We need a six-axis industrial robot arm for tending machines and handling small parts. The buyers are machining shops that run their own cells and pay for every repair. Their fitters must be able to change any motor with hand tools, leaving the arm on its base. It must still know its position after a year switched off, and servicing whatever remembers it mustn't lose it. If the base swing runs away, the arm must stop within 10° of its end of travel and cost one cheap part.

It carries 6 kg, centred up to 80 mm out from the tool face and 50 mm off its centre, and reaches 1,441 mm from the base axis to the wrist centre. I want at least 160°/s on the three main axes, 380°/s on the three at the wrist, 300° of base swing and ±0.05 mm repeatability. Keep it under 200 kg. It works indoors in the dry, IP30, on 220 V and 2.5 kW. The cell's floor plate has four M14 threads on a 300 mm square and two 10 mm pins, 126 mm each way from the middle on one diagonal. Grippers fit ISO 9409-1-40-4-M6, and the separate control cabinet's cable ends in a size 24B connector hood.

We'll build 400 a year, and the arm without its cabinet should cost us under €7,000. We're a foundry and machine shop: there's no money for permanent dies, and we can't grind gear teeth here.

## Design

**What the load asks**

The worst case is the arm stretched out level. Link masses are estimates until the first castings are weighed. The load's centre lies √(186² + 50²) = 193 mm from the wrist centre.

| Axis | Needed, steady | Rated | Limited by |
|---|---|---|---|
| J1 | no gravity load; about 55 kg m² to swing | 465 N m | motor |
| J2 | about 405 N m | 412 N m | reducer |
| J3 | about 130 N m | 167 N m | reducer |
| J4 | 12.4 N m | 30 N m | motor |
| J5 | 12.4 N m | 14.9 N m | motor |
| J6 | 6 × 9.81 × 0.05 = 2.9 N m | 11 N m | motor |

J2 is the tight one and settles much of what follows.

**Decisions**

1. **Reach.** The shoulder stands 150 mm forward and 445 mm up. The upper arm is 580 mm, and the wrist centre lies 700 mm out and 125 mm up from the elbow: 150 + 580 + √(700² + 125²) = 1,441 mm. The upper arm hangs beside the upright, so it swings past it, 85° back and 150° forward.

2. **Elbow motor at the elbow.** A push rod from a motor on the turntable would relieve J2 of the elbow's 130 N m, and of 3.5 × 9.81 × 0.58 = 20 N m for the motor's weight, less the rod's own. It adds a crank, a rod and joints for the buyer to maintain, and restricts the elbow's swing. The motor stays on the J3 axis.

3. **Cables through the base.** A motor on the J1 axis would be simplest, but then the cables must wrap round the outside through 300° of swing. I use a hollow cycloidal reducer with the motor beside it, driving through 19 and 71 teeth: 32.54 × 71/19 = 121.6:1. Six cables rise through a tube of 39 mm bore. The gears have 0.08 mm of play, which is 0.08/71/32.54 × 1,441 = 0.05 mm at full reach. Another 0.1 mm in the mesh would add 0.06 mm, so an outside shop grinds the flanks.

4. **Cables past shoulder and elbow.** Hollow reducers there would each need another gear stage, which the cost aim rules out. J2 and J3 get solid-centre cycloidal units, 121:1, with the motor on the axis. Two 28 mm conduits pass outside in bows and slide through guides in the upper arm's channel, sharing their length. They are wear parts.

5. **Joints that must not slip.** Six M14 screws hold the arm to J2 at a mean radius of 46.5 mm. At the 1,029 N m peak each needs 1,029/(0.15 × 6 × 0.0465) = 24.6 kN of clamp, or 214 MPa in the thread. The six M10 at J3 need 231 MPa at 412 N m.

6. **Iron behind, aluminium ahead.** Base, turntable and upper arm are ductile iron, which at equal section is over twice as stiff as aluminium. From the elbow out the castings are A356: one more kilogram at 1 m costs J2 10 N m, and only about 7 are spare.

7. **Forearm roll.** J4 needs a tenth of J3's torque or less, so a hollow strain-wave unit, 50:1, is enough. A ball bearing in the nose, 128 mm ahead of the unit's rollers, shares the bending. Its outer ring slides, so that the reducer alone locates the forearm endwise. The wrist leads run through the middle, and twist 195° over 389 mm: 500°/m against the cable's 540.

8. **Wrist motors back in the forearm.** At the wrist centre the two 100 W motors would cost J2 another 0.66 × 9.81 × (0.33 + 0.24) = 3.7 N m, half its spare. They lie 330 and 240 mm back and drive by toothed belts. J5 has 50 × 32/24 = 66.7:1. J6's belt turns a shaft on the J5 axis, and a spiral mitre pair turns the corner to a 50:1 unit. At J6's peak the belt carries 0.94/0.0191 = 49 N; with 60 N set in each strand, its slack side keeps about 35 N.

9. **A stop that is meant to bend.** Under the turntable are two screw heads, one for each direction, that meet a soft S355 tongue just past 170°. Its taper keeps the stress nearly even, about 250 MPa at J1's peak torque, so ordinary drive torque doesn't bend it. A run-away does. Two hardened 12 mm dowels carry the force into the base.

10. **Position memory.** Each motor has a multi-turn encoder. Two 9 Ah cells feed them through separate diodes, so one can be changed while the other holds. At 0.3 mA they last 18/0.0003 = 60,000 h, before self-discharge. Output encoders are left out for cost.

**Making 400 a year**

- **Castings:** sand cast. Dies for this many large shapes wouldn't pay. Forms have about 1° of draft and generally 2.5 mm of stock on machined faces. All J4 seats in the elbow housing are finished in one set-up.
- **Flat covers and motor plates:** laser-cut S235, 2 mm for most covers and 5 mm where a plate carries threads for a motor or the connector.
- **Shafts, hubs, spacers and pulleys:** turned. One rim of each pulley with two flanges is a separate ring, so that the groove cutter can run out.
- **J1 gears:** 16MnCr5, hobbed and case hardened here; flanks ground outside.
- **Bought:** motors, reducers, mitre gears, belts, bearings, seals, connectors and cells.

**Assembly and service**

1. Fit the J1 reducer and centre gear under the turntable, lower both on the base and screw up from below. Add the cable tube and J1 motor.
2. Fit the J2 reducer and motor, then the upper arm.
3. Build the elbow housing with its J3 reducer and nose bearing, screw it to the arm, then add the J3 and J4 drives.
4. Add the forearm, wrist body, reducers and cross shaft.
5. Fit the wrist motors. Each slides 8 mm toward slack to take its belt; a spring balance on the plate sets the tension.
6. Pull in the cables, fill with grease, set the zeros and close the covers.

For service, the J1 motor lifts out under its hood; J2 and J3 are outside; J4 comes out behind the elbow cover and harness plate; J5 and J6 are under the forearm's side covers. Prop the arm before removing a motor, because its brake goes with it. A prop that slips or is forgotten drops the arm on the fitter, so bolt-on locks for J2 and J3 must ship with it, and a plate glued beside each of those two motors calls for them, naming J2 and J3 because J4's motor lies behind the one at the elbow; the locks have to be worked out for at least 405 and 130 N m, and add to the cost. Gauge pins reset J1, J2 and J5; notches reset J3, J4 and J6.

**Check against the brief**

The model below still lacks the joint locks, and the strip and ring for IP30, that I ask for here; it can't be released without them.

- **6 kg payload:** to be tested. J2 has about 2% in hand on estimated masses, so the controller must ease its ramps near full reach. If the first castings weigh more, those ahead of J2 must be lightened. The reducers' bearing loads need their supplier's confirmation.
- **1,441 mm reach:** met.
- **Speed:** to be tested. The gearing is set for 178°/s or more on the main axes and 430°/s or more at the wrist, but motors rated at 3,000 rpm then turn at up to 602/6 × 50 = 5,020, for short moves only. Their supplier has to allow that speed.
- **300° swing:** met, 340°.
- **±0.05 mm repeatability:** to be tested. Reversing play and the lack of output encoders are the risks; the play of the other axes is still to be added up at the tool.
- **Under 200 kg:** met at the 170 kg specified; my link estimates add up to 177 kg.
- **220 V, 2.5 kW:** voltage met, power to be tested. Motor ratings add up to 4.35 kW, so the axes can't all work at full power together. The controller must cap the whole draw from the supply, the cabinet's own included, at 2.5 kW, which slows some moves.
- **IP30:** missed as drawn. No 2.5 mm wire may enter, but between its feet the base's wall stands 6 mm above the floor plate, and the turntable's rim stands 167 − 163 = 4 mm above the base. A strip has to close the first gap and a ring has to narrow the second to under 2.5 mm; the rest is to be tested.
- **Run-away within 10°:** to be tested; I estimate 7°. The tongue is the part replaced.
- **Position after a year, and through a cell change:** met. Unplugging an encoder does lose that axis's count, which is then reset at its pin or notch; taking off the elbow cover does this to J3.
- **Motors changed in place:** met for J1, J5 and J6 by the access above. Not met for J2 and J3 until they have their locks. To be tested for J4, whose motor has to pass the cables behind it. Its belt is slow to change, because it encircles the wrist leads, which must first be unplugged at their blocks.
- **Floor plate, tool face, cabinet connector:** met. The base has M14 anchors on a 300 mm square and two 10 mm holes 126 mm each way from the middle on one diagonal; the flange has four M6 on a 40 mm circle, a 50 mm spigot and a 25 mm recess; the panel carries a size 24B housing.
- **€7,000:** not costed; that needs quotes for the bought parts and prices for our own work, the locks, the strip and the ring. Sand castings, solid-centre reducers at J2 and J3, and the lack of output encoders serve it.

The conduits are the other weak spot. I estimate that they bend on 100 mm over most of the travel, about 70 mm at its ends, and 55 mm for the front one with J2 fully forward. That is over five diameters of the 10 mm cable in it, but under two of the conduit. The makers of both must confirm a flexing life at those bends, or the bows must grow. The controller must also limit J3 when J2 leans forward, to keep the forearm off the turntable.

design.py (build123d, millimetres) builds the pieces and their assembly, and ends with product, the parts list, where each made piece names the folder of its shop programs. Its other words: bodies: what moves as one, the first standing still; joins: how the copies of a body hold; joints: a tree, each at 0 in the pose drawn; flexible: thin and springy; couples: gears, screws, belts and cables; cables: drawn only; order: each copy with the way it comes from, and how far; show: about six seconds of the product at work; stands: false if it is held, hung or bolted down; mounted: what a wall, door or bench holds; hosted: borne by the machine named in part_of; part_of: the larger machine; in_place: wound, tied or threaded where it sits; yearly: how many are made in a year; spec: the ratings, loads, sizes and flows of such a product; lead: screwed in along its way; drives: what moves each axis; tools: tool points with their payload; unit: two parts of one bought reducer or screw. Part 1 of 5:

FILE: design.py
"""Six-axis industrial robot arm, 6 kg payload, 1,441 mm reach.

Each link is drawn in its own frame, x forward, y to the robot's left, z up, with its origin on the joint that carries it.
A casting is its form less its hollows, with the stock still on; its make function then cuts what the mill cuts.
"""

import math
from collections import namedtuple
from functools import cache
from types import SimpleNamespace as Sizes

from build123d import *


# ---------------------------------------------------------------- faces and patterns

def top(z, x=0, y=0):
    return Plane((x, y, z), (1, 0, 0), (0, 0, 1))


def under(z, x=0, y=0):
    return Plane((x, y, z), (1, 0, 0), (0, 0, -1))


def right(y, x=0, z=0):
    return Plane((x, y, z), (1, 0, 0), (0, -1, 0))


def left(y, x=0, z=0):
    return Plane((x, y, z), (-1, 0, 0), (0, 1, 0))


def front(x, y=0, z=0):
    return Plane((x, y, z), (0, 1, 0), (1, 0, 0))


def rear(x, y=0, z=0):
    return Plane((x, y, z), (0, -1, 0), (-1, 0, 0))


def polar(radius, angle):
    return radius * math.cos(math.radians(angle)), radius * math.sin(math.radians(angle))


def ring(circle, count, start=None):
    """Evenly spaced spots on a bolt circle, half a step off the u axis unless a start is given."""
    return [polar(circle / 2, (180 / count if start is None else start) + 360 * k / count) for k in range(count)]


def rect(u0, u1, v0, v1):
    return [(u0, v0), (u1, v0), (u1, v1), (u0, v1)]


def corners(u, v):
    return rect(-u, u, -v, v)


def octagon(half, flat):
    return [(u * a, v * b) for u, v, turn in ((1, 1, 1), (-1, 1, -1), (-1, -1, 1), (1, -1, -1)) for a, b in ((half, flat), (flat, half))[::turn]]


def pair(u, v=0):
    return [(-u, v), (u, v)]


ORIGIN = [(0, 0)]
Holes = namedtuple("Holes", "face spots d depth head sink", defaults=(0, 0))  # drilled, with a counterbore of that head and sink
Taps = namedtuple("Taps", "face spots d depth pitch", defaults=(0,))  # depth of full thread; coarse unless a pitch is given
Seat = namedtuple("Seat", "face d depth cored lead", defaults=(0, 0.5))  # a round bore: its size as cast, and its lead-in
Land = namedtuple("Land", "face edge stock")  # a flat that is faced inside that edge
Slots = namedtuple("Slots", "face runs width height")  # cut down to the face along each run

PITCH = {3: 0.5, 4: 0.7, 5: 0.8, 6: 1, 8: 1.25, 10: 1.5, 12: 1.75, 14: 2}
CLEAR = {3: 3.4, 4: 4.5, 5: 5.5, 6: 6.6, 8: 9, 10: 11, 12: 13.5, 14: 15.5}
HEAD = {3: (5.5, 2.5), 4: (7, 3), 5: (8.5, 4), 6: (10, 5), 8: (13, 6), 10: (16, 8), 12: (18, 10), 14: (21, 12)}  # across, key
DRILL_POINT = 140
RUN_OUT = 3  # pitches of drilled hole under a thread
DRAFT, STOCK = 1, 2.5  # on castings
FIT, GAP, LEAD = 0.04, 0.1, 0.5  # play of a pilot, running gap in a bought unit, lead-in chamfer
SHEET, SEAT_PRESS, HUB_PRESS = 2, 0.01, 0.02  # covers; an inner ring pressed against a shoulder: on its seat (k5), on the aluminium roll hub (m6)
RING_SLIDE, FLOAT = 0.02, 1  # the other ring of a bearing that only steadies a reducer slides (G7, g6), so far from the next shoulder
ZERO_PIN, ZERO_NOTCH = 6, 2  # at its zero, a gauge pin goes through both links of J1, J2 and J5, and a pair of notches lines up on J3, J4 and J6

# ---------------------------------------------------------------- axes

SHOULDER_X, SHOULDER_Z, ARM_LENGTH, ELBOW_RISE, FOREARM_LENGTH, FLANGE_X = 150, 445, 580, 125, 700, 106
POSE = {"J1": 14, "J2": -40.5, "J3": 12, "J4": 10, "J5": 0, "J6": 0}  # from upper arm upright, forearm square to it
RANGE = {"J1": (-170, 170), "J2": (-85, 150), "J3": (-125, 80), "J4": (-195, 195), "J5": (-135, 135), "J6": (-360, 360)}
# The ranges are the controller's. J3 ends before the conduits reach the back of the upper arm and the forearm its front;
# with J2 leaning forward, the controller also limits J3 by J2, to keep the forearm off the turntable
# It is lifted folded back (J1 0, J2 -80, J3 80) by a three-leg sling on DIN 580 M10 eyes: one in each lug of the upper arm, one in the left of the
# turntable's rim, the hook 1,600 or more above the feet. Its centre of mass then hangs under the plane of the eyes and 65 inside their triangle,
# and no eye takes over 0.9 of its 2.3 kN
EYE_THREAD, EYE_DEEP, EYE_SEAT = 10, 19, 26  # for the eye's shank of 17 and its collar of 25
BASE = Rot(0, 0, -90)
TURNTABLE = BASE * Rot(0, 0, POSE["J1"])
ARM = TURNTABLE * Pos(SHOULDER_X, 0, SHOULDER_Z) * Rot(0, POSE["J2"], 0)
ELBOW = ARM * Pos(0, 0, ARM_LENGTH) * Rot(0, POSE["J3"], 0)
FOREARM = ELBOW * Pos(0, 0, ELBOW_RISE) * Rot(POSE["J4"], 0, 0)
WRIST = FOREARM * Pos(FOREARM_LENGTH, 0, 0) * Rot(0, POSE["J5"], 0)
FLANGE = WRIST * Rot(POSE["J6"], 0, 0)

# ---------------------------------------------------------------- bought units

# Servo motors: the shaft points along z from the flange face; stator, brake and encoder end so far behind it
MAIN_MOTOR = Sizes(frame=130, flat=42, plate=12, pilot=110, boss=4, circle=145, screw=8, shaft=19, reach=40, rotor=72,
                   stator=96, brake=132, encoder=158, cap=30, sockets=(60, 156), aside=25, rail=4, threads=(22, 17), stub=10,
                   corner=12, seam=150, bolts=corners(35, 56), label=None)
ELBOW_MOTOR = Sizes(frame=80, flat=26, plate=8, pilot=70, boss=3, circle=90, screw=6, shaft=19, reach=35, rotor=44,
                    stator=103, brake=138, encoder=180, cap=0, sockets=(83, 161), aside=0, rail=0, threads=(12, 8), stub=6,
                    corner=0, seam=137, bolts=[], label=rect(-10, 10, -132, -88))
ROLL_MOTOR = Sizes(frame=60, flat=20, plate=7, pilot=50, boss=3, circle=70, screw=4, shaft=14, reach=30, rotor=32,
                   stator=78, brake=103, encoder=119, cap=0, sockets=(55, 111), aside=0, rail=0, threads=(12, 8), stub=6,
                   corner=0, seam=0, bolts=[], label=None)
WRIST_MOTOR = Sizes(frame=40, flat=12, plate=5, pilot=30, boss=2.5, circle=46, screw=4, shaft=8, reach=25, rotor=21,
                    stator=57, brake=85, encoder=105, cap=0, sockets=(40, 95), aside=0, rail=0, threads=(12, 8), stub=6,
                    corner=0, seam=0, bolts=[], label=None)
Key = namedtuple("Key", "wide out long")
KEYS = {8: Key(3, 1.2, 16), 14: Key(5, 2, 20), 19: Key(6, 2.5, 26)}  # DIN 6885, by the shaft's diameter; 3 wide on 8, as servo motors have it
MOTOR_RIBS, RIB_GROOVE, MOTOR_CAP, CAP_CROWN = (21, 28, 35), (4, 3), rect(-57, 57, -30, 36), (14, 3)  # the crown between its fins: half wide, high
MOTOR_SEAM, MOTOR_BOLT, LABEL_T = (1.6, 1), 4, 0.5  # the groove before the end cover: wide, deep; the cover's screws; the blank rating plate
POWER, ENCODER = 0, 1  # a motor's sockets: their threads differ, so that no plug fits the wrong one
Plug = namedtuple("Plug", "motor socket d high reach nut hood")  # an angled plug: its outlet points along x, so high over the socket's face
HOOD_PANEL, PLUG_FLUTES = (rect(-17, 15, 4, 26), 1), 16  # sunk into the front of the J2 power plug's hood; round each J2 plug's ring
POWER_PLUG, SIGNAL_PLUG = Plug(MAIN_MOTOR, POWER, 32, 92, 49, 35, 30), Plug(MAIN_MOTOR, ENCODER, 32, 59, 56, 37, 0)
SHORT_PLUG, SHORT_SIGNAL_PLUG = Plug(MAIN_MOTOR, POWER, 26, 21, 30, 22, 0), Plug(MAIN_MOTOR, ENCODER, 21, 21, 30, 17, 0)
SMALL_PLUG, SMALL_SIGNAL_PLUG = Plug(WRIST_MOTOR, POWER, 15, 14, 20, 13, 0), Plug(WRIST_MOTOR, ENCODER, 11, 14, 20, 9, 0)
STRAIGHT_PLUG = Plug(ELBOW_MOTOR, POWER, 15, 14, 0, 13, 0)

# Cycloidal reducers: z = 0 is the face of the case's flange that bears on the housing, the output lies toward +z
J1_UNIT = Sizes(outer=222, flange=24, spigot=182, tail=18, nose=44, output=156, face=50, bore=48, groove=108, ratio=32.54,
                case_spots=ring(208, 8), case_screw=8, spots=ring(130, 9), screw=10, thread=18, cranks=[])
J2_UNIT = Sizes(outer=190, flange=24, spigot=160, tail=28, nose=38, output=140, face=44, bore=26, groove=126, ratio=121,
                case_spots=ring(175, 16), case_screw=8, spots=[(0, 42), (0, -42), *corners(28, 40)], screw=14, thread=24, cranks=pair(43))
J3_UNIT = Sizes(outer=145, flange=18, spigot=124, tail=19, nose=32, output=110, face=44, bore=26, groove=96, ratio=121,
                case_spots=ring(135, 16), case_screw=6, spots=[*pair(32), *corners(29, 20)], screw=10, thread=21, cranks=[(0, 35), (0, -35)])
INPUT_SLEEVE, INPUT_STEM, INPUT_SCREW, INPUT_THREAD, CRANK_BORE = 30, 18, 6, 12, 20
O_RING, REBATE_W, REBATE_H, SPIGOT_GAP = 2, 3, 1.6, 0.5  # face seals, squeezed by a fifth: at each spigot and in each output face

# Strain-wave units: z = 0 is the flange's face toward the output
ROLL_UNIT = Sizes(outer=110, flange=10, body=85, fixed=8, face=28, recess=62, sink=3, shaft=38, neck=38, bore=29, reach=32, boss=0, ratio=50,
                  case_spots=ring(102, 12), spots=ring(77, 12), screw=4, thread=9)
WRIST_UNIT = Sizes(outer=80, flange=8, body=60, fixed=8, face=24, recess=40, sink=3, shaft=8, neck=10, bore=0, reach=31, boss=2, ratio=50,
                   case_spots=ring(74, 8), spots=ring(54, 8), screw=3, thread=8)
ROLL_INPUT_TAPS = Taps(under(-ROLL_UNIT.reach), ring(33.5, 6), 3, 6)  # in the end of the hollow shaft
WRIST_SHOULDER = WRIST_UNIT.flange + WRIST_UNIT.boss + 1  # of the input shaft

# Bearings and lip seals: bore, outside, width
GEAR_BEARING, ROLL_BEARING, WRIST_BEARING, INNER_BEARING, OUTER_BEARING = (55, 72, 9), (80, 100, 10), (40, 52, 7), (8, 19, 6), (8, 22, 7)
TUBE_SEAL, INPUT_SEAL, ROLL_SEAL, SHAFT_SEAL, FLANGE_SEAL = (45, 58, 7), (INPUT_SLEEVE, 45, 7), (85, 105, 10), (10, 20, 5), (WRIST_UNIT.body, 75, 8)
WAVE_SPRING = Sizes(bore=92, outside=99, thick=0.8, waves=6, free=5, fitted=3, bite=0.1, gap=4)  # 200 N a mm; its gap in degrees
# Each grease room, with the inside of its reducer, is filled to about four fifths: 900 g in J1, 680 g in J2, 170 g in J3 and 130 g in the wrist
GREASE_PLUG = Sizes(d=10, pitch=1, length=8, head=14, high=2, key=5)
GLAND_D, GLAND_PITCH, GLAND_OUT, GLAND_BORE = 16, 1.5, 25, 10
WARNING_PLATE = (60, 40, 0.5)  # long, high, thick; calls for the joint locks

# ---------------------------------------------------------------- base

DRUM_R, DRUM_TOP, DRUM_WALL, SOLE = 159, 163, 9, 6
DECK_LOW, DECK_TOP, DECK_BOSS, DECK_FACE, DECK_RIB = 57, 69.5, 82, 50, 10  # the floor that carries the J1 reducer
ANCHOR_SQUARE, ANCHOR_HOLE, ANCHOR_SCREW, FOOT_HIGH = 300, 18, 14, 27
FOOT = [(125, -46), (208, -44, 14), (234, -22, 22), (234, 22, 22), (208, 44, 14), (125, 46)]
FOOT_RIB = [(120, 0), (240, 0), (240, 28.5), (208, 28.5, 10), (150, 55), (120, 55)]
FOOT_POCKET = rect(100, 260, -37, 37)
FOOT_PAD = [(165, -38), (205, -38), (228, -18), (228, 18), (205, 38), (165, 38)]
WASHER_D, WASHER_T = 50, 5
ANCHOR_LONG, ANCHOR_ENTRY = WASHER_T + FOOT_HIGH, 18  # the anchors are drawn down to the floor, without what they enter its plate
BOX_END, BOX_SIDE, BOX_TOP, BOX_WALL = -296, 101, 146, 8
PANEL_FACE = rear(BOX_END, z=74)  # connector panel
PANEL_HALF, PANEL_WINDOW, PANEL_T = (91, 62), (72, 44), 5
DOOR_FACE = left(102, x=-239, z=74)  # battery door
DOOR_HALF, DOOR_WINDOW, DOOR_T = (50, 60), (39, 48), 3
STOP_FACE = top(148, x=-242)  # J1 stop
STOP_HALF, STOP_HIGH, STOP_BOSS, STOP_PAD = (22, 38), 17, 16, rect(-24, 34, -40, 60)
TONGUE_LONG, TONGUE_ROOT, TONGUE_TIP = 58, 23, 7
STOP_BUFFER, BUFFER_AT, STOP_DOWEL = (14, 12, 2), 48, (12, 30)  # long, high, thick; along the tongue; diameter, length
DOWEL_PRESS = 0.02  # the base's through holes are reamed so much under, so that no stop dowel drops into the rear box
J1_ZERO = (-219, 50)
J1_FACE = under(116)
CARRIER_Z = J1_FACE.origin.Z - J1_UNIT.face
TUBE_D, TUBE_BORE, TUBE_FLANGE, TUBE_PLATE, TUBE_TOP = TUBE_SEAL[0], 39, 70, 5, 186  # cable tube
BUSH_BORE, BUSH_LONG, BUSH_LIP = 35, 10, 2.5  # in each mouth of the tube
SUMP_D, SUMP_WIDE, SUMP_DEEP, OUTLET_X, OUTLET_Z = 94, 10, 3, 16, 58  # J1 grease leaves by a groove under the reducer and a way to the drum's left side

BASE_SOLE = Land(under(0), corners(200, 200), STOCK)
BASE_TOP = Land(top(DRUM_TOP), corners(170, 170), STOCK)
BASE_STOP_PAD = Land(STOP_FACE, rect(-30, 40, -46, 66), STOCK)
BASE_PANEL_LAND = Land(PANEL_FACE, corners(110, 80), 2 * STOCK)
BASE_DOOR_LAND = Land(DOOR_FACE, corners(DOOR_HALF[0] + 2, 75), 2 * STOCK)
BASE_DECK_LAND = Seat(under(DECK_FACE - STOCK), 2 * DECK_BOSS + 4, STOCK, 39, 0)
BASE_CARRIER_SEAT = Seat(top(DECK_TOP), J1_UNIT.output, DECK_TOP - CARRIER_Z, 39)
BASE_TUBE_REBATE = Seat(under(DECK_FACE), TUBE_D + 5, REBATE_H, 39, 0)
BASE_TUBE_SEAT = Seat(under(DECK_FACE + REBATE_H), TUBE_D, CARRIER_Z - DECK_FACE, 39)
BASE_CARRIER_HOLES = Holes(under(DECK_FACE), J1_UNIT.spots, CLEAR[J1_UNIT.screw], CARRIER_Z - DECK_FACE + 1)
BASE_TUBE_TAPS = Taps(under(DECK_FACE), ring(59, 4), 5, 9)
BASE_ANCHOR_HOLES = Holes(top(FOOT_HIGH + 2), corners(ANCHOR_SQUARE / 2, ANCHOR_SQUARE / 2), ANCHOR_HOLE, FOOT_HIGH + 3, 54, 2)
BASE_DRAINS = Holes(top(DECK_TOP), ring(220, 4, 0), 9, DECK_TOP - DECK_LOW + 1)
BASE_SUMP_WELL = Holes(top(CARRIER_Z - SUMP_DEEP), [(OUTLET_X, 44)], 9, 6)
BASE_OUTLET = Holes(left(DRUM_R, OUTLET_X, OUTLET_Z), ORIGIN, 9, 111.5, 17, 5.5)
BASE_OUTLET_TAP = Taps(BASE_OUTLET.face.offset(-BASE_OUTLET.sink), BASE_OUTLET.spots, GREASE_PLUG.d, 10, GREASE_PLUG.pitch)
BASE_FOOT_PINS = Holes(BASE_SOLE.face, [(126, 126), (-126, -126)], 10, 12)  # for the cell's two locating pins
BASE_EARTH_TAP = Taps(under(DECK_FACE), [(-68, 25)], 5, 8)
BASE_STOP_TAPS = Taps(STOP_FACE, [(-8, -12), (-8, 12)], 8, STOP_BOSS + 2.5)
BASE_STOP_DOWELS = Holes(STOP_FACE, [(4, -27), (4, 27)], STOP_DOWEL[0] - DOWEL_PRESS, STOP_BOSS + 2)
BASE_ZERO_HOLE = Holes(top(STOP_FACE.origin.Z), [J1_ZERO], ZERO_PIN, 13)
BASE_PANEL_TAPS = Taps(PANEL_FACE, corners(82, 53), 5, 11)
BASE_DOOR_TAPS = Taps(DOOR_FACE, corners(44.5, 54), 4, 9)

# What the rear box holds
INLET = Sizes(long=140, wide=43, high=29, plate=5, window=(56, 17.5), spots=corners(65, 16), inside=22, grip=(34, 8))  # size 24B bulkhead housing: M4 on 130 x 32
HARNESS = {"J1 power": (10, 40, 0, 12.2), "J1 encoder": (7, 8, -12, 3.5), "J2 power": (8, 24, 10.5, 7), "J2 encoder": (7, -8, 13, -3),
           "power trunk": (11, -24, -8, -8.5), "signal trunk": (10, -40, 4, -11.5)}  # diameter, lane in the base, place in the cable tube
EARTH_SPOT, LUG_T, LUG_REACH, LOCK_WASHER = [(55, -36)], 1, 17, (5.3, 10, 0.6)
TRUNKS = [("power trunk", -1), ("signal trunk", 1)]  # by the kind of socket that it feeds: its name, and its conduit (1 in front, -1 behind)
CELL_D, CELL_LENGTH, CELL_V, PAD_T, PAD_SET = 26, 50, -18, 3, 2
STRAP_INSIDE, STRAP_HIGH = CELL_D + 0.5, CELL_D + PAD_SET
STRAP_T, STRAP_WIDE, STRAP_HALF, STRAP_TAB, STRAP_SPOTS = 0.8, 30, 38, (20, 10), pair(33, CELL_V)
BOARD_HALF, BOARD_T, BOARD_V, BOARD_LIFT, BOARD_SPOTS = (37, 18), 1.6, 28, 8, corners(33, 14)
BOARD_CELL_V, BOARD_OUTLET_V = -9, 7

# ---------------------------------------------------------------- turntable

RIM_R, RIM_LOW, RIM_TOP, SKIRT_R = 185, 167, 199.5, 122
SKIRT_FLATS, SKIRT_FLATS_TOP = 111, 135
RIM_RELIEF = [(114, 100), (156, 100), (156, 187, 5), (SKIRT_R, 187, 5), (SKIRT_R, 143, 5), (114, 135, 5)]  # lightens rim and skirt from below
GEAR_MODULE, GEAR_TEETH, PINION_TEETH, BACKLASH = 2, 71, 19, 0.04  # J1 spur stage with ground teeth; the play comes off each, 0.08 in the mesh and 0.05 at full reach
GEAR_Z, GEAR_WIDE, GEAR_SPOTS, GEAR_PILOT, GEAR_RECESS = 141, 16, ring(74, 6), 54, 3.5
PINION_Z, PINION_WIDE, PINION_HUB, PINION_LONG, END_WASHER = 140, 18, 32, 34, (6.6, 22, 2)
GRIP_FACE, GRIP_HALF, GRIP_T, GRIP_POST = top(190), (19, 56), 12, 14  # clamps the harness over the cable tube; a driver passes the J1 plugs to its screws
J1_MOTOR_FACE = top(184, x=-GEAR_MODULE * (GEAR_TEETH + PINION_TEETH) / 2)
GEAR_CEILING, FLOOR_Z, HOOD_Z, ROOM_HALF, WALL = 160, 182, 298, 73, 8
FLOOR_WELL = [(-27, 72), (-27, -64), (-78, -64), (-40, -104), (30, -104), (30, -42), (104, -42), (104, 33), (30, 33), (30, 72)]  # thins the floor
WELL_Z, BOSS_D, MOTOR_LAND = 170, 88, 61.5
MOTOR_BOX, MOTOR_BOX_HALF = rect(-202, 45, RIM_LOW + 1, HOOD_Z + 4), 80
REAR_LEDGE = rect(-230, -195, RIM_LOW + 1.5, 200)
HOOD_MOUTH, HOOD_BAY = rect(-172, 18, -ROOM_HALF, ROOM_HALF), rect(-215, 36, -84, 95)
JUNCTION = [(-101, 208), (-88, 195), (52, 195), (123, 241), (123, 292), (64, 316), (-33, 317), (-62, 295, 25), (-101, 294)]
JUNCTION_FACE, JUNCTION_LAND = right(-188), 14
LEG = [(38, 190), (158, 190), (234, 393), (238, 420), (150, 445), (57, 445), (38, 300)]
LEG_FAR = [(39, 190), (155, 190), (215, 388), (215, 420), (150, 444), (84, 444), (39, 300)]
LEG_RIGHT, LEG_LEFT = 52, 44
LEG_ROOM = [(25, FLOOR_Z), (146, FLOOR_Z), (209, 385), (84, 420), (50, 300), (47, 284), (25, 284)]
HORNS = [(100, 520), (200, 520), (200, 563, 7), (178, 563, 6), (172, 549), (128, 549), (122, 563, 6), (100, 563, 7)]
HORN_Y, HORN_BACK = 42, 21
UPPER_PAD, UPPER_PAD_Y = [(60, 285), (120, 285), (120, 322), (101, 335), (60, 335)], 89
BUFFER_PAD, BUFFER_PAD_Y = [(110, 249), (150, 261), (138, 290), (110, 290)], 123
EYE_PAD, EYE_PAD_Y = rect(10, 36, 300, 331), 121  # an eye here and the one in the rim set the turntable on the base; both holes are blanked in service
GUSSET_BACK, GUSSET = 45, [(0, 140, 262), (60, 138, 260), (140, 56, 205)]  # from the middle, front edge, top
J2_FACE = right(-56, SHOULDER_X, SHOULDER_Z)
J2_MOTOR_FACE = left(46, SHOULDER_X, SHOULDER_Z)
MOTOR_PAD = octagon(68, 52)
HATCH_FACE, HATCH_HALF = right(-81, x=-174, z=252), (25, 39)
CLAMP_SLOPE = 23
JUNCTION_CLAMP = Plane((66, JUNCTION_FACE.origin.Y, 274), (polar(1, CLAMP_SLOPE)[0], 0, -polar(1, CLAMP_SLOPE)[1]), (0, 1, 0))

TURNTABLE_SOLE = Land(J1_FACE, corners(130, 130), 2 * STOCK)
TURNTABLE_CASE_REBATE = Seat(J1_FACE, J1_UNIT.spigot + 5, REBATE_H, J1_UNIT.spigot - 7, 0)
TURNTABLE_J1_SEAT = Seat(J1_FACE.offset(-REBATE_H), J1_UNIT.spigot, J1_UNIT.tail + SPIGOT_GAP - REBATE_H, J1_UNIT.spigot - 7, 0.3)
TURNTABLE_BEARING_SEAT = Seat(under(GEAR_CEILING), GEAR_BEARING[1] + RING_SLIDE, 2 + GEAR_BEARING[2] + FLOAT, 40)
TURNTABLE_SEAL_SEAT = Seat(TURNTABLE_BEARING_SEAT.face.offset(-TURNTABLE_BEARING_SEAT.depth), TUBE_SEAL[1], TUBE_SEAL[2], 40)
TURNTABLE_TUBE_WAY = Seat(TURNTABLE_SEAL_SEAT.face.offset(-TUBE_SEAL[2]), TUBE_D + 3, 4, 40, 0)
TURNTABLE_J1_TAPS = Taps(J1_FACE, J1_UNIT.case_spots, J1_UNIT.case_screw, 18.5)
TURNTABLE_DOG_SEATS = Slots(under(RIM_LOW + 3), [((170, -13), (170, 13))], 22, 3)
TURNTABLE_DOG_TAPS = Taps(TURNTABLE_DOG_SEATS.face, TURNTABLE_DOG_SEATS.runs[0], 12, 19)
TURNTABLE_ZERO_HOLE = Holes(under(RIM_LOW + 1), [(J1_ZERO[0], -J1_ZERO[1])], ZERO_PIN, 34)
TURNTABLE_GATE_LAND = Land(rear(REAR_LEDGE[0][0] + 1, z=184), corners(70, 20), STOCK)
TURNTABLE_HOOD_LAND = Land(top(HOOD_Z), [(u, v, 9) for u, v in HOOD_BAY], 7.5)
TURNTABLE_HOOD_TAPS = Taps(top(HOOD_Z), rect(-191, 28, -68, 68), 4, 8)
TURNTABLE_MOTOR_LAND = Land(J1_MOTOR_FACE, corners(MOTOR_LAND + 1, MOTOR_LAND + 1), STOCK)
TURNTABLE_J1_REBATE = Seat(J1_MOTOR_FACE, MAIN_MOTOR.pilot + 5, REBATE_H, 50, 0)
TURNTABLE_J1_PILOT = Seat(J1_MOTOR_FACE.offset(-REBATE_H), MAIN_MOTOR.pilot, MAIN_MOTOR.boss + 0.5 - REBATE_H, 50, 0.3)
TURNTABLE_J1_MOTOR_TAPS = Taps(J1_MOTOR_FACE, ring(MAIN_MOTOR.circle, 4), MAIN_MOTOR.screw, 15.5)
TURNTABLE_GRIP_SEATS = Holes(GRIP_FACE.offset(STOCK), [(0, side * (GRIP_HALF[1] - 7)) for side in (1, -1)], 4.2, 5, GRIP_POST + 2, STOCK)
TURNTABLE_GRIP_TAPS = Taps(GRIP_FACE, TURNTABLE_GRIP_SEATS.spots, 5, 9.5)
TURNTABLE_EYE_TAP = Taps(top(EYE_PAD[2][1] - 1), [(23, 13 - EYE_PAD_Y)], EYE_THREAD, EYE_DEEP + 1)
TURNTABLE_SLING_SEAT = Holes(top(RIM_TOP), [(-12, 170)], 8.5, 5, EYE_SEAT, 4)  # the lifting eye of the rim
TURNTABLE_SLING_TAP = Taps(TURNTABLE_SLING_SEAT.face.offset(-TURNTABLE_SLING_SEAT.sink), TURNTABLE_SLING_SEAT.spots, EYE_THREAD, RIM_TOP - RIM_LOW - 3)
TURNTABLE_PORT_SEATS = Holes(top(RIM_TOP), pair(25, 101), 9, RIM_TOP - GEAR_CEILING + 1, 16, 3.5)  # J1 grease fill and vent
TURNTABLE_PORT_TAPS = Taps(TURNTABLE_PORT_SEATS.face.offset(-3.5), TURNTABLE_PORT_SEATS.spots, GREASE_PLUG.d, 10, GREASE_PLUG.pitch)
TURNTABLE_VENT_SEAT = Holes(top(SHOULDER_Z + 97, SHOULDER_X, -10), ORIGIN, 9, 28, 16, 3)  # J2 grease vent behind the horns
TURNTABLE_VENT_TAP = Taps(TURNTABLE_VENT_SEAT.face.offset(-3), TURNTABLE_VENT_SEAT.spots, GREASE_PLUG.d, 10, GREASE_PLUG.pitch)
TURNTABLE_BLANK_SEATS = Holes(top(RIM_TOP + 1), [*[(-222, side * 70) for side in (-1, 1)], (102, 139)], 4.2, 5, 12, 4)
TURNTABLE_BLANK_TAPS = Taps(TURNTABLE_BLANK_SEATS.face.offset(-4), TURNTABLE_BLANK_SEATS.spots, 5, 10)
TURNTABLE_J2_LAND = Land(J2_FACE, [(u, v, 100) for u, v in corners(100, 100)], STOCK)
TURNTABLE_J2_SEAT = Seat(J2_FACE, J2_UNIT.spigot, J2_UNIT.tail + SPIGOT_GAP, J2_UNIT.spigot - 6)
TURNTABLE_J2_TAPS = Taps(J2_FACE, J2_UNIT.case_spots, J2_UNIT.case_screw, 18.5)
TURNTABLE_JUNCTION_LAND = Land(JUNCTION_FACE, rect(-110, 130, 185, 325), STOCK)
TURNTABLE_JUNCTION_TAPS = Taps(JUNCTION_FACE, [(-94, 286), (-75, 202), (46, 202), (116, 273)], 4, 9.5)
TURNTABLE_HATCH_LAND = Land(HATCH_FACE, corners(HATCH_HALF[0] + 4, HATCH_HALF[1] + 4), STOCK)
TURNTABLE_HATCH_TAPS = Taps(HATCH_FACE, corners(19, 32), 4, 9.5)
TURNTABLE_HORN_HOLES = Holes(right(-HORN_Y, SHOULDER_X, 550), pair(39), ZERO_PIN, 14)
TURNTABLE_PAD_LAND = Land(J2_MOTOR_FACE, corners(75, 75), STOCK)
TURNTABLE_J2_PILOT = Seat(J2_MOTOR_FACE, MAIN_MOTOR.pilot, MAIN_MOTOR.boss + 0.5, 36)
TURNTABLE_J2_SEAL_SEAT = Seat(J2_MOTOR_FACE.offset(-TURNTABLE_J2_PILOT.depth), INPUT_SEAL[1], INPUT_SEAL[2] + 1, 36)
TURNTABLE_J2_MOTOR_TAPS = Taps(J2_MOTOR_FACE, ring(MAIN_MOTOR.circle, 4), MAIN_MOTOR.screw, 15.5)
TURNTABLE_GLAND_SEATS = Holes(left(MOTOR_BOX_HALF, 18, 245), [(0, 17), (0, -17)], 14.5, 8, 26, 0.5)  # J2 leads
TURNTABLE_GLAND_TAPS = Taps(TURNTABLE_GLAND_SEATS.face.offset(-0.5), TURNTABLE_GLAND_SEATS.spots, GLAND_D, 10, GLAND_PITCH)

HOOD_FLANGE, HOOD_PLATE, HOOD_WALL = rect(-201, 35, -MOTOR_BOX_HALF, MOTOR_BOX_HALF), 5, 4
HOOD_HIGH, HOOD_EDGE, HOOD_ROUNDS = 118, 18, (36, 22, 22, 36)  # its corners, from the right rear
HOOD_FOOT, HOOD_CROWN = [[(*corner, r) for corner, r in zip(edge, HOOD_ROUNDS)]
                         for edge in (rect(-187, 22, -74.5, 74.5), rect(-131, 18, -72, 72))]  # the cored inside keeps 4 off the J1 motor

# ---------------------------------------------------------------- upper arm

ARM_PARTING, ARM_SLANT = -112, 3.5
COVER_FACE = Plane((0, -204, 140), (1, 0, 0), (0, -polar(1, ARM_SLANT)[0], -polar(1, ARM_SLANT)[1]))
SHOULDER_DISC, ELBOW_DISC = (95, -121.5, -90), (71, -120.5, -75)  # radius, outer face, inner face
ARM_PLAN = [(-81, -30), (81, -30), (63, 155, 200), (63, 600), (-63, 600), (-63, 155, 200)]
ARM_RAMPS = [(-120, -26), (-171, 48)], [(-190, 489), (-119, 590)]  # end and middle of the arcs that run down to the discs
RIM_RUN = (-18, 283)  # along the cover's face
ARM_BACK = [(-80, 590), (-80, 548), (-135, 440), (-119, 150), (-95, 70), (-95, -26)]
CHANNEL_SIDE = [(69, -120), (69, 0, 100), (52, 122, 18), (33, 122, 4), (33, 160, 4), (49, 160, 6), (49, 172, 10), (54.5, 182, 10),
                (54.5, 264, 10), (49, 274, 10), (49, 286, 10), (54.5, 296, 10), (54.5, 384, 10), (49, 394, 10), (49, 700)]  # the walls are thinner between the cover's screws
CHANNEL_PLAN = CHANNEL_SIDE + [(-u, *rest) for u, *rest in CHANNEL_SIDE[::-1]]
CHANNEL_FLOOR = [(SHOULDER_DISC[1], -130), (SHOULDER_DISC[1], 95, 60), (-127, 150, 60), (-143, 443, 60), (ELBOW_DISC[1], 490, 60),
                 (ELBOW_DISC[1], 720), (-260, 720), (-260, -130)]
ELBOW_POCKET = (42, 32)  # lightens the upper disc: diameter, depth
LUGS, LUG_X, LUG_HALF = [(-136, 141), (-152, 433)], 85, (21, 19)  # seats for lifting eyes, or for buffers
ARM_COVER = [(-60, -16, 5), (-26, -10), (-26, -6), (18, 0), (18, -3), (60, 4, 5), (60, 279, 4), (-60, 279, 4)]
ARM_GUIDES = (43, 243)
J3_FACE = right(-38)
ARM_J2_FACE, ARM_J3_FACE = J2_FACE.origin.Y - J2_UNIT.face, J3_FACE.origin.Y - J3_UNIT.face

ARM_RIM_LAND = Land(COVER_FACE, rect(-80, 80, -45, 310), STOCK)
ARM_GATE_LAND = Land(under(1 - SHOULDER_DISC[0], y=ARM_PARTING), corners(30, 30), STOCK)
ARM_COVER_TAPS = Taps(COVER_FACE, [(-55, -8), (55, 12), *pair(55, 140), *pair(55, 268)], 4, 9.5)
ARM_J2_RELIEF = Seat(left(SHOULDER_DISC[2]), J2_UNIT.spigot + 4, 6, J2_UNIT.spigot - 4, 0)
ARM_J2_SEAT = Seat(left(SHOULDER_DISC[2] - 6), J2_UNIT.output, SHOULDER_DISC[2] - 6 - ARM_J2_FACE)
ARM_J3_SEAT = Seat(left(ELBOW_DISC[2], z=ARM_LENGTH), J3_UNIT.output, ELBOW_DISC[2] - ARM_J3_FACE)
ARM_J2_POCKETS = Slots(right(-120), [pair(28, 41), pair(28, -41)], 28, 1.5)
ARM_J2_HOLES = Holes(ARM_J2_POCKETS.face, J2_UNIT.spots, CLEAR[J2_UNIT.screw], 21)
ARM_J3_HOLES = Holes(right(ELBOW_DISC[1], z=ARM_LENGTH), J3_UNIT.spots, CLEAR[J3_UNIT.screw], 39.5, 18, 1.5)
ARM_J2_PORT = Holes(right(SHOULDER_DISC[1]), [(-41, 0)], 9, 22.5, 17, 1.5)
ARM_J3_PORTS = Holes(ARM_J3_HOLES.face, [(0, 36), (0, -33)], 9, 39.5, 17, 1.5)
ARM_PORT_TAPS = [Taps(port.face.offset(-port.sink), port.spots, GREASE_PLUG.d, 10, GREASE_PLUG.pitch) for port in (ARM_J2_PORT, ARM_J3_PORTS)]
ARM_LUG_TAPS = Taps(front(LUG_X), LUGS, EYE_THREAD, EYE_DEEP)
ARM_ZERO_HOLE = Holes(left(SHOULDER_DISC[2] - 10), [(TURNTABLE_HORN_HOLES.spots[0][0], TURNTABLE_HORN_HOLES.face.origin.Z - SHOULDER_Z)], ZERO_PIN, 25)  # over the front horn's hole
ARM_ZERO_NOTCH = Slots(left(ELBOW_DISC[2] - 4, z=ARM_LENGTH), [((ELBOW_DISC[0] - 3, 0), (ELBOW_DISC[0] + 3, 0))], ZERO_NOTCH, 4)

# Split clamp for two conduits: its foot lies on z = 0, the conduits run along y
CONDUIT_D, CONDUIT_SPAN, CLAMP_HALF, CLAMP_T, CLAMP_AXIS, CLAMP_CAP, CLAMP_PINCH = 28, 15, 41, 16, 26, 19, 0.5
CLAMP_SPOTS = pair(29.5)
CLAMP_FOOT_TAPS = Taps(under(0), CLAMP_SPOTS, 5, 7.5)
CLAMP_CAP_TAPS = Taps(top(CLAMP_AXIS), pair(35.5), 4, 8.5)
CLAMP_CAP_HOLES = Holes(top(CLAMP_CAP), CLAMP_CAP_TAPS.spots, CLEAR[4], CLAMP_CAP + 1)

# Guide under the arm cover, placed as a clamp is: both conduits slide through its window
GUIDE_HIGH, GUIDE_AXIS, GUIDE_CORNER, GUIDE_ROUND = 55, 28, 4, 5
GUIDE_EDGE = [(u, v, GUIDE_CORNER) for u, v in rect(-CLAMP_HALF, CLAMP_HALF, 0, GUIDE_HIGH)]
GUIDE_WINDOW = Slots(right(CLAMP_T / 2), [pair(CONDUIT_SPAN + 1, GUIDE_AXIS + 2)], CONDUIT_D + 6, CLAMP_T)
GUIDE_TAPS = Taps(under(0), pair(18), 5, 7.5)

# ---------------------------------------------------------------- elbow

BELT_PITCH, BELT_WIDE, BELT_T, BELT_LINE = 5, 9, 1.6, 0.57  # HTD 5M


def span_of(belt, small, large):
    """The centre distance for a belt's length and its pulleys' teeth."""
    free, step = belt - (small + large) * BELT_PITCH / 2, (large - small) * BELT_PITCH / math.pi
    return (free + math.sqrt(free ** 2 - 2 * step ** 2)) / 4


ROLL_AXIS = front(0, z=ELBOW_RISE)
NOSE_X, NOSE_R, BARREL_R, J3_DRUM_R, J3_DRUM_Y = 164, 73, 76, 80, 71
BARREL = [(0, -75), (BARREL_R, -75), (BARREL_R, 118), (80, 121, 2), (80, 135, 2), (NOSE_R, 138, 2), (NOSE_R, NOSE_X + STOCK), (0, NOSE_X + STOCK + 2)]
REAR_SLANT, REAR_PLATE = 20, 25
REAR_FACE = Plane((-50, 0, ELBOW_RISE), (0, -1, 0), (-polar(1, REAR_SLANT)[0], 0, polar(1, REAR_SLANT)[1]))
REAR_RIM = [(-145, -101, 16), (0, -103.5), (72, -102, 16), (72, 82, 20), (0, 83.5), (-145, 81, 12)]
CHEEK, CHEEK_Y = [(0, 0), (30, -62), (59, -63), (120, 34), (128, 72), (120, ELBOW_RISE), (0, ELBOW_RISE)], 66
CHEEK_FAR = [(10, [(47, -62), (58, -62), (119, 34), (129, 84), (47, 110)]), (72, [(49, 38), (110, 38), (121, 42), (127, 84), (49, 108)])]
CHEEK_POCKET = [(24, 91), (24, 40), (60, 0), (84, 4), (107, 40), (100, 69), (48, 89)]
CHEEK_BOSS, CHEEK_BOSS_D = right(-61, 74, 39), 14  # carries a blanked hole
CHEEK_ROOM = [(58, 78), (58, 62), (78, 33), (86, -6), (113, 38), (113, 78)]
WEB_ROOM = [(22, [(56, 95), (56, -26), (70, -26), (112, 40), (112, 95)]), (65, [(56, 95), (56, 40), (102, 40), (112, 46), (112, 95)])]
REAR_POCKET, REAR_POCKET_DEEP = rect(-118, 10, -90, -45), 17  # lightens the flange under the cover
LOBE, LOBE_Y = rect(0, 135, 78, 190), 145  # holds the J4 motor
LOBE_WALL = [(-56, 64), (22, 64), (22, 192), (-12, 192)]
NOSE_RIB = [(118, 60), (122, 36), (132, 36), (162, 48), (162, 60)]
ZERO_MARK = (12, 3, 78)  # long, half wide, out to
LID_FACE, LID_HALF, LID_WINDOW = top(ELBOW_RISE + 78, x=56), (51, 31), (32, 17)
J3_MOTOR_FACE = left(24)
ROLL_TEETH, WRIST_TEETH, J5_TEETH, ROLL_BELT, J5_BELT, J6_BELT = 36, 24, 32, 375, 800, 600
ROLL_SPAN, J5_SPAN, J6_SPAN = span_of(ROLL_BELT, ROLL_TEETH, ROLL_TEETH), span_of(J5_BELT, WRIST_TEETH, J5_TEETH), span_of(J6_BELT, WRIST_TEETH, WRIST_TEETH)
TAKE_UP, ROLL_SLACK, WRIST_SLACK = 2, 2, 8  # a motor slides so far to tension its belt, and toward slack; a belt needs 7.2 to pass a flange
J4_X, J4_WALL, J4_ROOM_R, BARREL_ROOM_R = 5, 12, 57.5, 68  # bulkhead for the J4 drive
J4_FACE = rear(J4_X, z=ELBOW_RISE)
J4_MOTOR_FACE = rear(J4_X, ROLL_SPAN, ELBOW_RISE)
BELT_ROOM, LOBE_ROOM, MOTOR_ROOM = rect(20, 138, -51, 54), rect(48, 138, -35, 57), rect(62, 138, -35, 57)
MOTOR_WINDOW = [(62, -34), (133, -34), (133, 34), (113, 34), (113, 54), (82, 54), (82, 34), (62, 34)]
ROLL_BEARING_X, HUB_BACK, HUB_FACE, HUB_D, HUB_PILOT, HUB_SPOTS = 129, 152, 165, 132, 64, ring(45, 8)
ROOM_END = 121  # of the cored rooms behind the nose bearing
SHAFT_D, SHAFT_BORE, SHAFT_PLATE, SHAFT_END = 54, 36, 8, 140
GUARD_D, GUARD_BORE, GUARD_COLLAR, GUARD_LONG = 26, 22, (40, 6), 66

ELBOW_J3_RELIEF = Seat(right(-BARREL_R), J3_UNIT.outer + 3, BARREL_R + J3_FACE.origin.Y, J3_UNIT.outer - 6, 0)
ELBOW_J3_SEAT = Seat(J3_FACE, J3_UNIT.spigot, J3_UNIT.tail + SPIGOT_GAP, J3_UNIT.spigot - 6)
ELBOW_J3_TAPS = Taps(J3_FACE, J3_UNIT.case_spots, J3_UNIT.case_screw, 13.5)
ELBOW_PAD_LAND = Land(J3_MOTOR_FACE, [(u, v, 6) for u, v in corners(45, 45)], STOCK)
ELBOW_J3_PILOT = Seat(J3_MOTOR_FACE, ELBOW_MOTOR.pilot, ELBOW_MOTOR.boss + 0.5)
ELBOW_J3_SEAL_SEAT = Seat(J3_MOTOR_FACE.offset(-ELBOW_J3_PILOT.depth), INPUT_SEAL[1], INPUT_SEAL[2] + 1)
ELBOW_J3_WAY = Seat(ELBOW_J3_SEAL_SEAT.face.offset(-ELBOW_J3_SEAL_SEAT.depth), 36, 14, 0, 0)
ELBOW_J3_MOTOR_TAPS = Taps(J3_MOTOR_FACE, ring(ELBOW_MOTOR.circle, 4), ELBOW_MOTOR.screw, 13.5)
ELBOW_NOSE_LAND = Land(ROLL_AXIS.offset(NOSE_X), corners(85, 95), 2 * STOCK)
ELBOW_HUB_RELIEF = Seat(ELBOW_NOSE_LAND.face, HUB_D + 3, NOSE_X - HUB_BACK + 2, HUB_D - 3)
ELBOW_SEAL_SEAT = Seat(ROLL_AXIS.offset(HUB_BACK - 2), ROLL_SEAL[1], ROLL_SEAL[2], ROLL_SEAL[1] - 6)
ELBOW_BEARING_SEAT = Seat(ELBOW_SEAL_SEAT.face.offset(-ROLL_SEAL[2]), ROLL_BEARING[1] + RING_SLIDE, HUB_BACK - 2 - ROLL_SEAL[2] - ROLL_BEARING_X + WAVE_SPRING.fitted, 90)
ELBOW_J4_LAND = Seat(J4_FACE.offset(STOCK), ROLL_UNIT.outer + 2, STOCK, ROLL_UNIT.body - 6, 0)
ELBOW_J4_SEAT = Seat(J4_FACE, ROLL_UNIT.body, ROLL_UNIT.fixed, ROLL_UNIT.body - 6)
ELBOW_J4_TAPS = Taps(J4_FACE, ROLL_UNIT.case_spots, ROLL_UNIT.screw, 11.5)
ELBOW_PLATE_LAND = Land(J4_MOTOR_FACE, [(u, v, 9) for u, v in corners(38, 50)], STOCK)
ELBOW_PLATE_TAPS = Taps(J4_MOTOR_FACE, corners(24, 41), 4, 9)
ELBOW_REAR_LAND = Land(REAR_FACE, rect(-155, 85, -110, 90), STOCK)
ELBOW_COVER_TAPS = Taps(REAR_FACE, [(0, 69), (57, -88), (-131, -88), (-133, 69)], 5, 12)
ELBOW_LID_LAND = Land(LID_FACE, corners(LID_HALF[0] + 6, 45), 2 * STOCK)
ELBOW_LID_TAPS = Taps(LID_FACE, corners(44, 26), 4, 9.5)
ELBOW_BOSS_SEAT = Holes(CHEEK_BOSS.offset(STOCK), ORIGIN, 6.8, 5, CHEEK_BOSS_D + 2, STOCK)
ELBOW_BOSS_TAP = Taps(CHEEK_BOSS, ELBOW_BOSS_SEAT.spots, 8, 12)
ELBOW_J3_NOTCH = Slots(right(2 - J3_DRUM_Y), [((8 - J3_DRUM_R, 0), (-3 - J3_DRUM_R, 0))], ZERO_NOTCH, 2)

ELBOW_J4_NOTCH = Slots(right(2 - ZERO_MARK[2], NOSE_X, ELBOW_RISE), [((-ZERO_MARK[0] - 3, 0), (2, 0))], ZERO_NOTCH, 2)

# Rear cover of the elbow, drawn on the rear face
CAP_DEEP, CAP_WALL, CAP_DRAFT, CAP_BOSS, CAP_GRIP = 86, 4.5, 1.5, 9, 20
CAP_RIM = [(-144, -100, 16), (70, -100, 16), (70, 80, 20), (-144, 80, 12)]
ENTRY_FACE = Plane((70, 46, 48), (0, *polar(-1, REAR_SLANT)), (1, 0, 0))  # where the conduits come in
ENTRY_T, ENTRY_HALF, ENTRY_FOOT, ENTRY_LEG, ENTRY_MOUTH = 3, 41, 26, 28, 26
GROMMET = Sizes(bore=11, hole=18, lip=24, thick=3)
CAP_SCREW_HOLES = Holes(top(CAP_DEEP), ELBOW_COVER_TAPS.spots, CLEAR[5], CAP_DEEP + 1, 10, CAP_DEEP - CAP_GRIP)
CAP_ENTRY_LAND = Land(ENTRY_FACE, corners(70, 70), 2 * STOCK)
CAP_ENTRY_WAY = Slots(ENTRY_FACE.offset(-14), [pair(CONDUIT_SPAN)], ENTRY_MOUTH, 14)
CAP_ENTRY_TAPS = Taps(ENTRY_FACE, pair(20, 19), 4, 9)
CAP_GLAND_SEATS = Holes(Plane((-90, -103, 40), (1, 0, 0), (0, -1, 0)), pair(16), 14.5, 12, 26, 2)  # J3 leads
CAP_GLAND_TAPS = Taps(CAP_GLAND_SEATS.face.offset(-2), CAP_GLAND_SEATS.spots, GLAND_D, 12, GLAND_PITCH)

# The harness plate, on the rear face under the cover, guards the J4 belt and carries the power block, the signal block and two lead grips
BLOCK = Sizes(long=64, wide=(24, 20), high=24, spots=pair(26), places=[(-48, -26), (-48, -62)])
LEAD_GRIP = Sizes(half=(6, 18), high=26, spots=[(0, -13), (0, 13)], lead=5, middle=16, leads=rect(-4, 4, 12, 20))
TWIST_GRIP_FACE = left(-LEAD_GRIP.middle, -98, ELBOW_RISE)  # in the elbow's frame: holds the wrist leads on the J4 axis, where their twist ends
MOTOR_GRIP_FACE = Plane((-103, 14, SHEET), (0, -1, 0), (0, 0, 1))  # holds the J4 motor's leads off its pulley
EAR_ROOT, LEAD_WAY = -54, 16  # the upright ear for the first grip runs from there to the notch for the wrist leads, which is twice so wide
EAR_BEND = LEAD_GRIP.middle - SHEET
HARNESS_PLATE = [(-134, -76, 3), (32, -76, 3), (32, EAR_ROOT - 6, 2), (EAR_BEND - 4, EAR_ROOT - 6, 2.5), (EAR_BEND - 4, EAR_ROOT, 2.5), (EAR_BEND, EAR_ROOT), (EAR_BEND, -LEAD_WAY),
                 (-LEAD_WAY, -LEAD_WAY, 14), (-LEAD_WAY, LEAD_WAY, 14), (32, LEAD_WAY, 3), (32, 54, 3), (-27, 54, 3), (-27, 73, 3), (-83, 73, 3), (-83, 36, 3), (-134, 36, 3)]
HARNESS_EAR = [(EAR_ROOT, 2 * SHEET), (-LEAD_WAY, 2 * SHEET), (-LEAD_WAY, 20, 3), (5, 41, 3), (5, 59, 3), (-34, 59, 3), (EAR_ROOT, 20, 3)]
ELBOW_HARNESS_TAPS = Taps(REAR_FACE, [(-128, -66), (24, -68), (-35, 67), (-75, 67)], 4, 9.5)

# ---------------------------------------------------------------- forearm

FORK_R, FORK_Y, FORK_START, RIGHT_CHEEK, LEFT_CHEEK = 56, 59, 328, -47, 47
FORK_EDGE = 2  # fettled round, where the fork's core meets the mould
NECK_PLATE, NECK_RIB, NECK_BORE = 192, 12, HUB_PILOT - 6
NECK = [(0, HUB_FACE - 2 * STOCK), (NOSE_R, HUB_FACE - 2 * STOCK), (NOSE_R, 179, 3), (70, 186), (55, 280), (49, 325), (0, 325)]
NECK_CORE = [(0, NECK_PLATE), (46, NECK_PLATE), (52, 285), (48, 325), (0, 325)]
NECK_ROOM = [(35, 186), (35, 210), (42.5, 228)]  # the cored bore stays narrow under the seats of the neck screws, to leave a wall of 6
NECK_SPOTS = [polar(58, quarter + side) for quarter in (45, 135, 225, 315) for side in (-15, 15)]
CROTCH = [(532, -80), (557, -FORK_R), (608, -20, 14), (608, 20, 14), (557, FORK_R), (532, 80), (780, 80), (780, -80)]
FOREARM_ROOM = [(-52, -38), (-38, -50), (38, -50), (52, -38), (52, 38), (38, 50), (-38, 50), (-52, 38)]
FOREARM_ROOM_SIDE = [(288, -50, 44), (553, -50, 10), (602, -16, 10), (602, 16, 10), (553, 50, 10), (288, 50, 44)]
WINDOW = (-48, 31, 24)  # behind and ahead of each wrist motor, half high
J5_MOTOR_FACE = left(FORK_Y, FOREARM_LENGTH - J5_SPAN)
J6_MOTOR_FACE = right(-FORK_Y, FOREARM_LENGTH - J6_SPAN)
COVER_MIDDLE, COVER_HALF = (FORK_START + FOREARM_LENGTH) / 2, (FOREARM_LENGTH - FORK_START) / 2
COVER_R, COVER_PLATE, COVER_HIGH, COVER_WALL, COVER_BOLT, COVER_EAR = 55, 7, 33, 3.5, 49.5, 8
DOME_FOOT, DOME_CROWN = 47, 34
COVER_SPOTS = [(COVER_HALF * k / 2, side * COVER_BOLT) for side in (-1, 1) for k in range(-2, 3)] + pair(COVER_HALF + COVER_BOLT)
COVER_HOLES = Holes(top(COVER_PLATE + 9), COVER_SPOTS, CLEAR[4], COVER_PLATE + 10, 8, 9.5)
J5_FACE = left(FORK_Y - 5, FOREARM_LENGTH)
TRUNNION_D, HOLDER_PILOT, HOLDER_D, HOLDER_PLATE = 74, 75, 90, 4  # wrist support
SEAT_CUTTER = 14
WRIST_SLOTS, J5_ZERO = corners(19, 31), [(48, 0)]
FOREARM_GRIP_FACE = left(FOREARM_ROOM[0][0], 303)  # a lead grip clamps the wrist leads here

FOREARM_SIDES = [right(-FORK_Y, COVER_MIDDLE), left(FORK_Y, COVER_MIDDLE)]
FOREARM_LANDS = [Land(side, corners(COVER_HALF + 60, 60), STOCK) for side in FOREARM_SIDES]
FOREARM_COVER_TAPS = [Taps(side, COVER_SPOTS, 4, 11) for side in FOREARM_SIDES]
FOREARM_PLATE_TAPS = [Taps(face, [(u + ahead * (WRIST_SLACK - TAKE_UP) / 2, v) for u, v in WRIST_SLOTS], 4, 10.5) for face, ahead in ((J6_MOTOR_FACE, 1), (J5_MOTOR_FACE, -1))]
FOREARM_GRIP_HOLES = Holes(right(-FORK_Y, FOREARM_GRIP_FACE.origin.X), LEAD_GRIP.spots, CLEAR[4], 9)
FOREARM_ZERO_HOLE = Holes(left(FORK_Y, FOREARM_LENGTH), J5_ZERO, ZERO_PIN, FORK_Y - LEFT_CHEEK + 2)
FOREARM_J4_NOTCH = Slots(right(2 - ZERO_MARK[2], HUB_FACE), [((-2, 0), (ZERO_MARK[0] + 3, 0))], ZERO_NOTCH, 2)
FOREARM_SCREW_SEATS = [Slots(side(way * floor, NECK_PLATE + SEAT_CUTTER / 2), [((0, start), (0, 75)), ((0, -start), (0, -75))], SEAT_CUTTER, NOSE_R - floor)
                       for side, way in ((right, -1), (left, 1)) for floor, start in ((42, 21), (21, 43))]
FOREARM_ROOT_LAND = Land(rear(HUB_FACE), corners(85, 85), 2 * STOCK)
FOREARM_ROOT_SEAT = Seat(rear(HUB_FACE), HUB_PILOT, 5, NECK_BORE)
FOREARM_ROOT_HOLES = Holes(rear(HUB_FACE), NECK_SPOTS, CLEAR[8], NECK_PLATE - HUB_FACE + 1)
FOREARM_J5_SEAT = Seat(left(FORK_Y, FOREARM_LENGTH), WRIST_UNIT.outer, FORK_Y - J5_FACE.origin.Y, WRIST_UNIT.body - 4)
FOREARM_J5_WAY = Seat(J5_FACE, WRIST_UNIT.body + 2, J5_FACE.origin.Y - LEFT_CHEEK + 0.5, WRIST_UNIT.body - 4, 0)
FOREARM_J5_TAPS = Taps(J5_FACE, WRIST_UNIT.case_spots, WRIST_UNIT.screw, 8)
FOREARM_HOLDER_RELIEF = Seat(right(-FORK_Y, FOREARM_LENGTH), HOLDER_D + 0.5, 7.5, HOLDER_PILOT - 6, 0)
FOREARM_HOLDER_SEAT = Seat(FOREARM_HOLDER_RELIEF.face.offset(-FOREARM_HOLDER_RELIEF.depth), HOLDER_PILOT, 8, HOLDER_PILOT - 6)
FOREARM_HOLDER_TAPS = Taps(FOREARM_HOLDER_SEAT.face, ring(83, 6), 3, 8.5)

# Motor plates and pulleys
PLATE_T = 5
SLOT_WASHER_D, SLOT_WASHER_T = 8, 0.8  # captive on the M4 screws in the plates' slots, ISO 10673 type S
WRIST_PLATE, PLATE_HOOKS = corners(32, 37), (pair(26), 5)  # holes for the spring balance that tensions the belt
ROLL_PLATE = [(-33, -48), (33, -48), (33, 48), (16, 48), (16, 33), (-16, 33), (-16, 48), (-33, 48)]
PULLEY_HUB, PULLEY_RIM, PULLEY_FACE, PULLEY_LIP, SET_SCREW = 7, 1.5, 11, 2.5, 4
GROOVE_R, GROOVE_DEEP, GROOVE_FLARE, GROOVE_TIP = 1.6, 2.2, 6, 0.5  # ISO 13050 H5M
PULLEY_LONG = PULLEY_HUB + 2 * PULLEY_RIM + PULLEY_FACE
WRIST_PULLEY = Sizes(teeth=WRIST_TEETH, bore=WRIST_MOTOR.shaft, hub=22, spigot=28, press=0.07, web=0)
J5_PULLEY = Sizes(teeth=J5_TEETH, bore=WRIST_UNIT.shaft, hub=22, spigot=40, press=0.08, web=0)
ROLL_MOTOR_PULLEY = Sizes(teeth=ROLL_TEETH, bore=ROLL_MOTOR.shaft, hub=28, spigot=46, press=0.08, web=0)
ROLL_INPUT_PULLEY = Sizes(teeth=ROLL_TEETH, bore=ROLL_UNIT.shaft, hub=52, spigot=46, press=0, web=3)

# ---------------------------------------------------------------- wrist

WRIST_R, WRIST_FRONT, WRIST_RIGHT, WRIST_LEFT, WRIST_FLAT = 45, 57, -36, 45, -42.5
WRIST_BARREL = [(0, WRIST_RIGHT - STOCK - 1), (39, WRIST_RIGHT - STOCK - 1), (41, 22), (WRIST_R, 28, 2), (WRIST_R, WRIST_LEFT + STOCK + 1), (0, WRIST_LEFT + STOCK + 1)]
WRIST_NOSE = [(0, 14), (33, 18), (WRIST_R, 36, 4), (WRIST_R, WRIST_FRONT + STOCK + 1), (0, WRIST_FRONT + STOCK + 1)]
WRIST_LUGS, LUG_R, LUG_START = corners(20, 42), 6.5, 33
WRIST_ROOM = 61  # holds the mitre gears
MITRE = Sizes(module=1.5, teeth=20, face=7, spiral=35, back=37, hub=24, hub_long=18, bore=8, backlash=0.06, screw_z=30)
WRIST_EAR, WRIST_EAR_HALF = rect(-55, -36, 33, WRIST_LEFT + STOCK + 1), 7  # takes the J5 gauge pin
WRIST_PORT_FACE, WRIST_PORTS, WRIST_PORT_BOSS = under(-46), [(38, 0), (0, -12)], 18  # grease into and out of the gear room
J5_OUTPUT_Y = J5_FACE.origin.Y - WRIST_UNIT.face
J5_WALL = 6
J6_FACE = front(56)
HOUSING_END, HOUSING_LUG, HOUSING_PORT_X, SEAL_RING_T, SEAL_RING_BORE = 78, 7, 66.5, 1.5, 66
CARRIER_X, CARRIER_D, CARRIER_CROWN, CARRIER_T, CARRIER_BOSS = J6_FACE.origin.X + WRIST_UNIT.face, 76, 68, 7, 47
TOOL_X, TOOL_D, TOOL_PILOT, TOOL_CIRCLE, TOOL_RECESS, TOOL_SINK, TOOL_SCREW = 90.5, 50, 26, 40, 25, 6, 6  # ISO 9409-1-40-4-M6
TOOL_COLLAR = (52, 7)  # behind its spigot: diameter, length
TOOL_DOWEL, TOOL_DOWEL_R, DOWEL_TRAVEL = (5, 12), 18, 1  # clocks the tool flange on its carrier, in a radial slot that leaves the centring to the pilot
TOOL_NICKEL = 0.005  # the recess and the pin hole are cut over by the plating, and are H7 with it
TOOL_SPIGOT = TOOL_D - FIT / 2 - 2 * TOOL_NICKEL  # as turned; with its plating it lies in the middle of h8
TRUNNION_PLATE, TRUNNION_END, RETAINER_D, RETAINER_T = 5, 25, 43, 1.5
CROSS_SHAFT = (-19, -84)  # from and to along y

WRIST_FLAT_LAND = Land(right(WRIST_FLAT), rect(10, 70, -30, 30), STOCK + 1)
WRIST_RIGHT_LAND = Seat(right(WRIST_FLAT), TRUNNION_D + 8, WRIST_RIGHT - WRIST_FLAT, WRIST_ROOM - 6, 0)
WRIST_ROOM_SEAT = Seat(right(WRIST_RIGHT), WRIST_ROOM, J5_OUTPUT_Y - J5_WALL - WRIST_RIGHT, WRIST_ROOM - 6)
WRIST_TRUNNION_TAPS = Taps(right(WRIST_RIGHT), ring(67.5, 6), 3, 8)
WRIST_J5_HOLES = Holes(right(J5_OUTPUT_Y - J5_WALL), WRIST_UNIT.spots, CLEAR[WRIST_UNIT.screw], J5_WALL + 0.5)
WRIST_LEFT_LAND = Land(left(WRIST_LEFT), corners(65, 55), STOCK + 1)
WRIST_J5_SEAT = Seat(left(WRIST_LEFT), WRIST_UNIT.body, WRIST_LEFT - J5_OUTPUT_Y, 30)
WRIST_FRONT_LAND = Land(front(WRIST_FRONT), corners(55, 55), STOCK + 1)
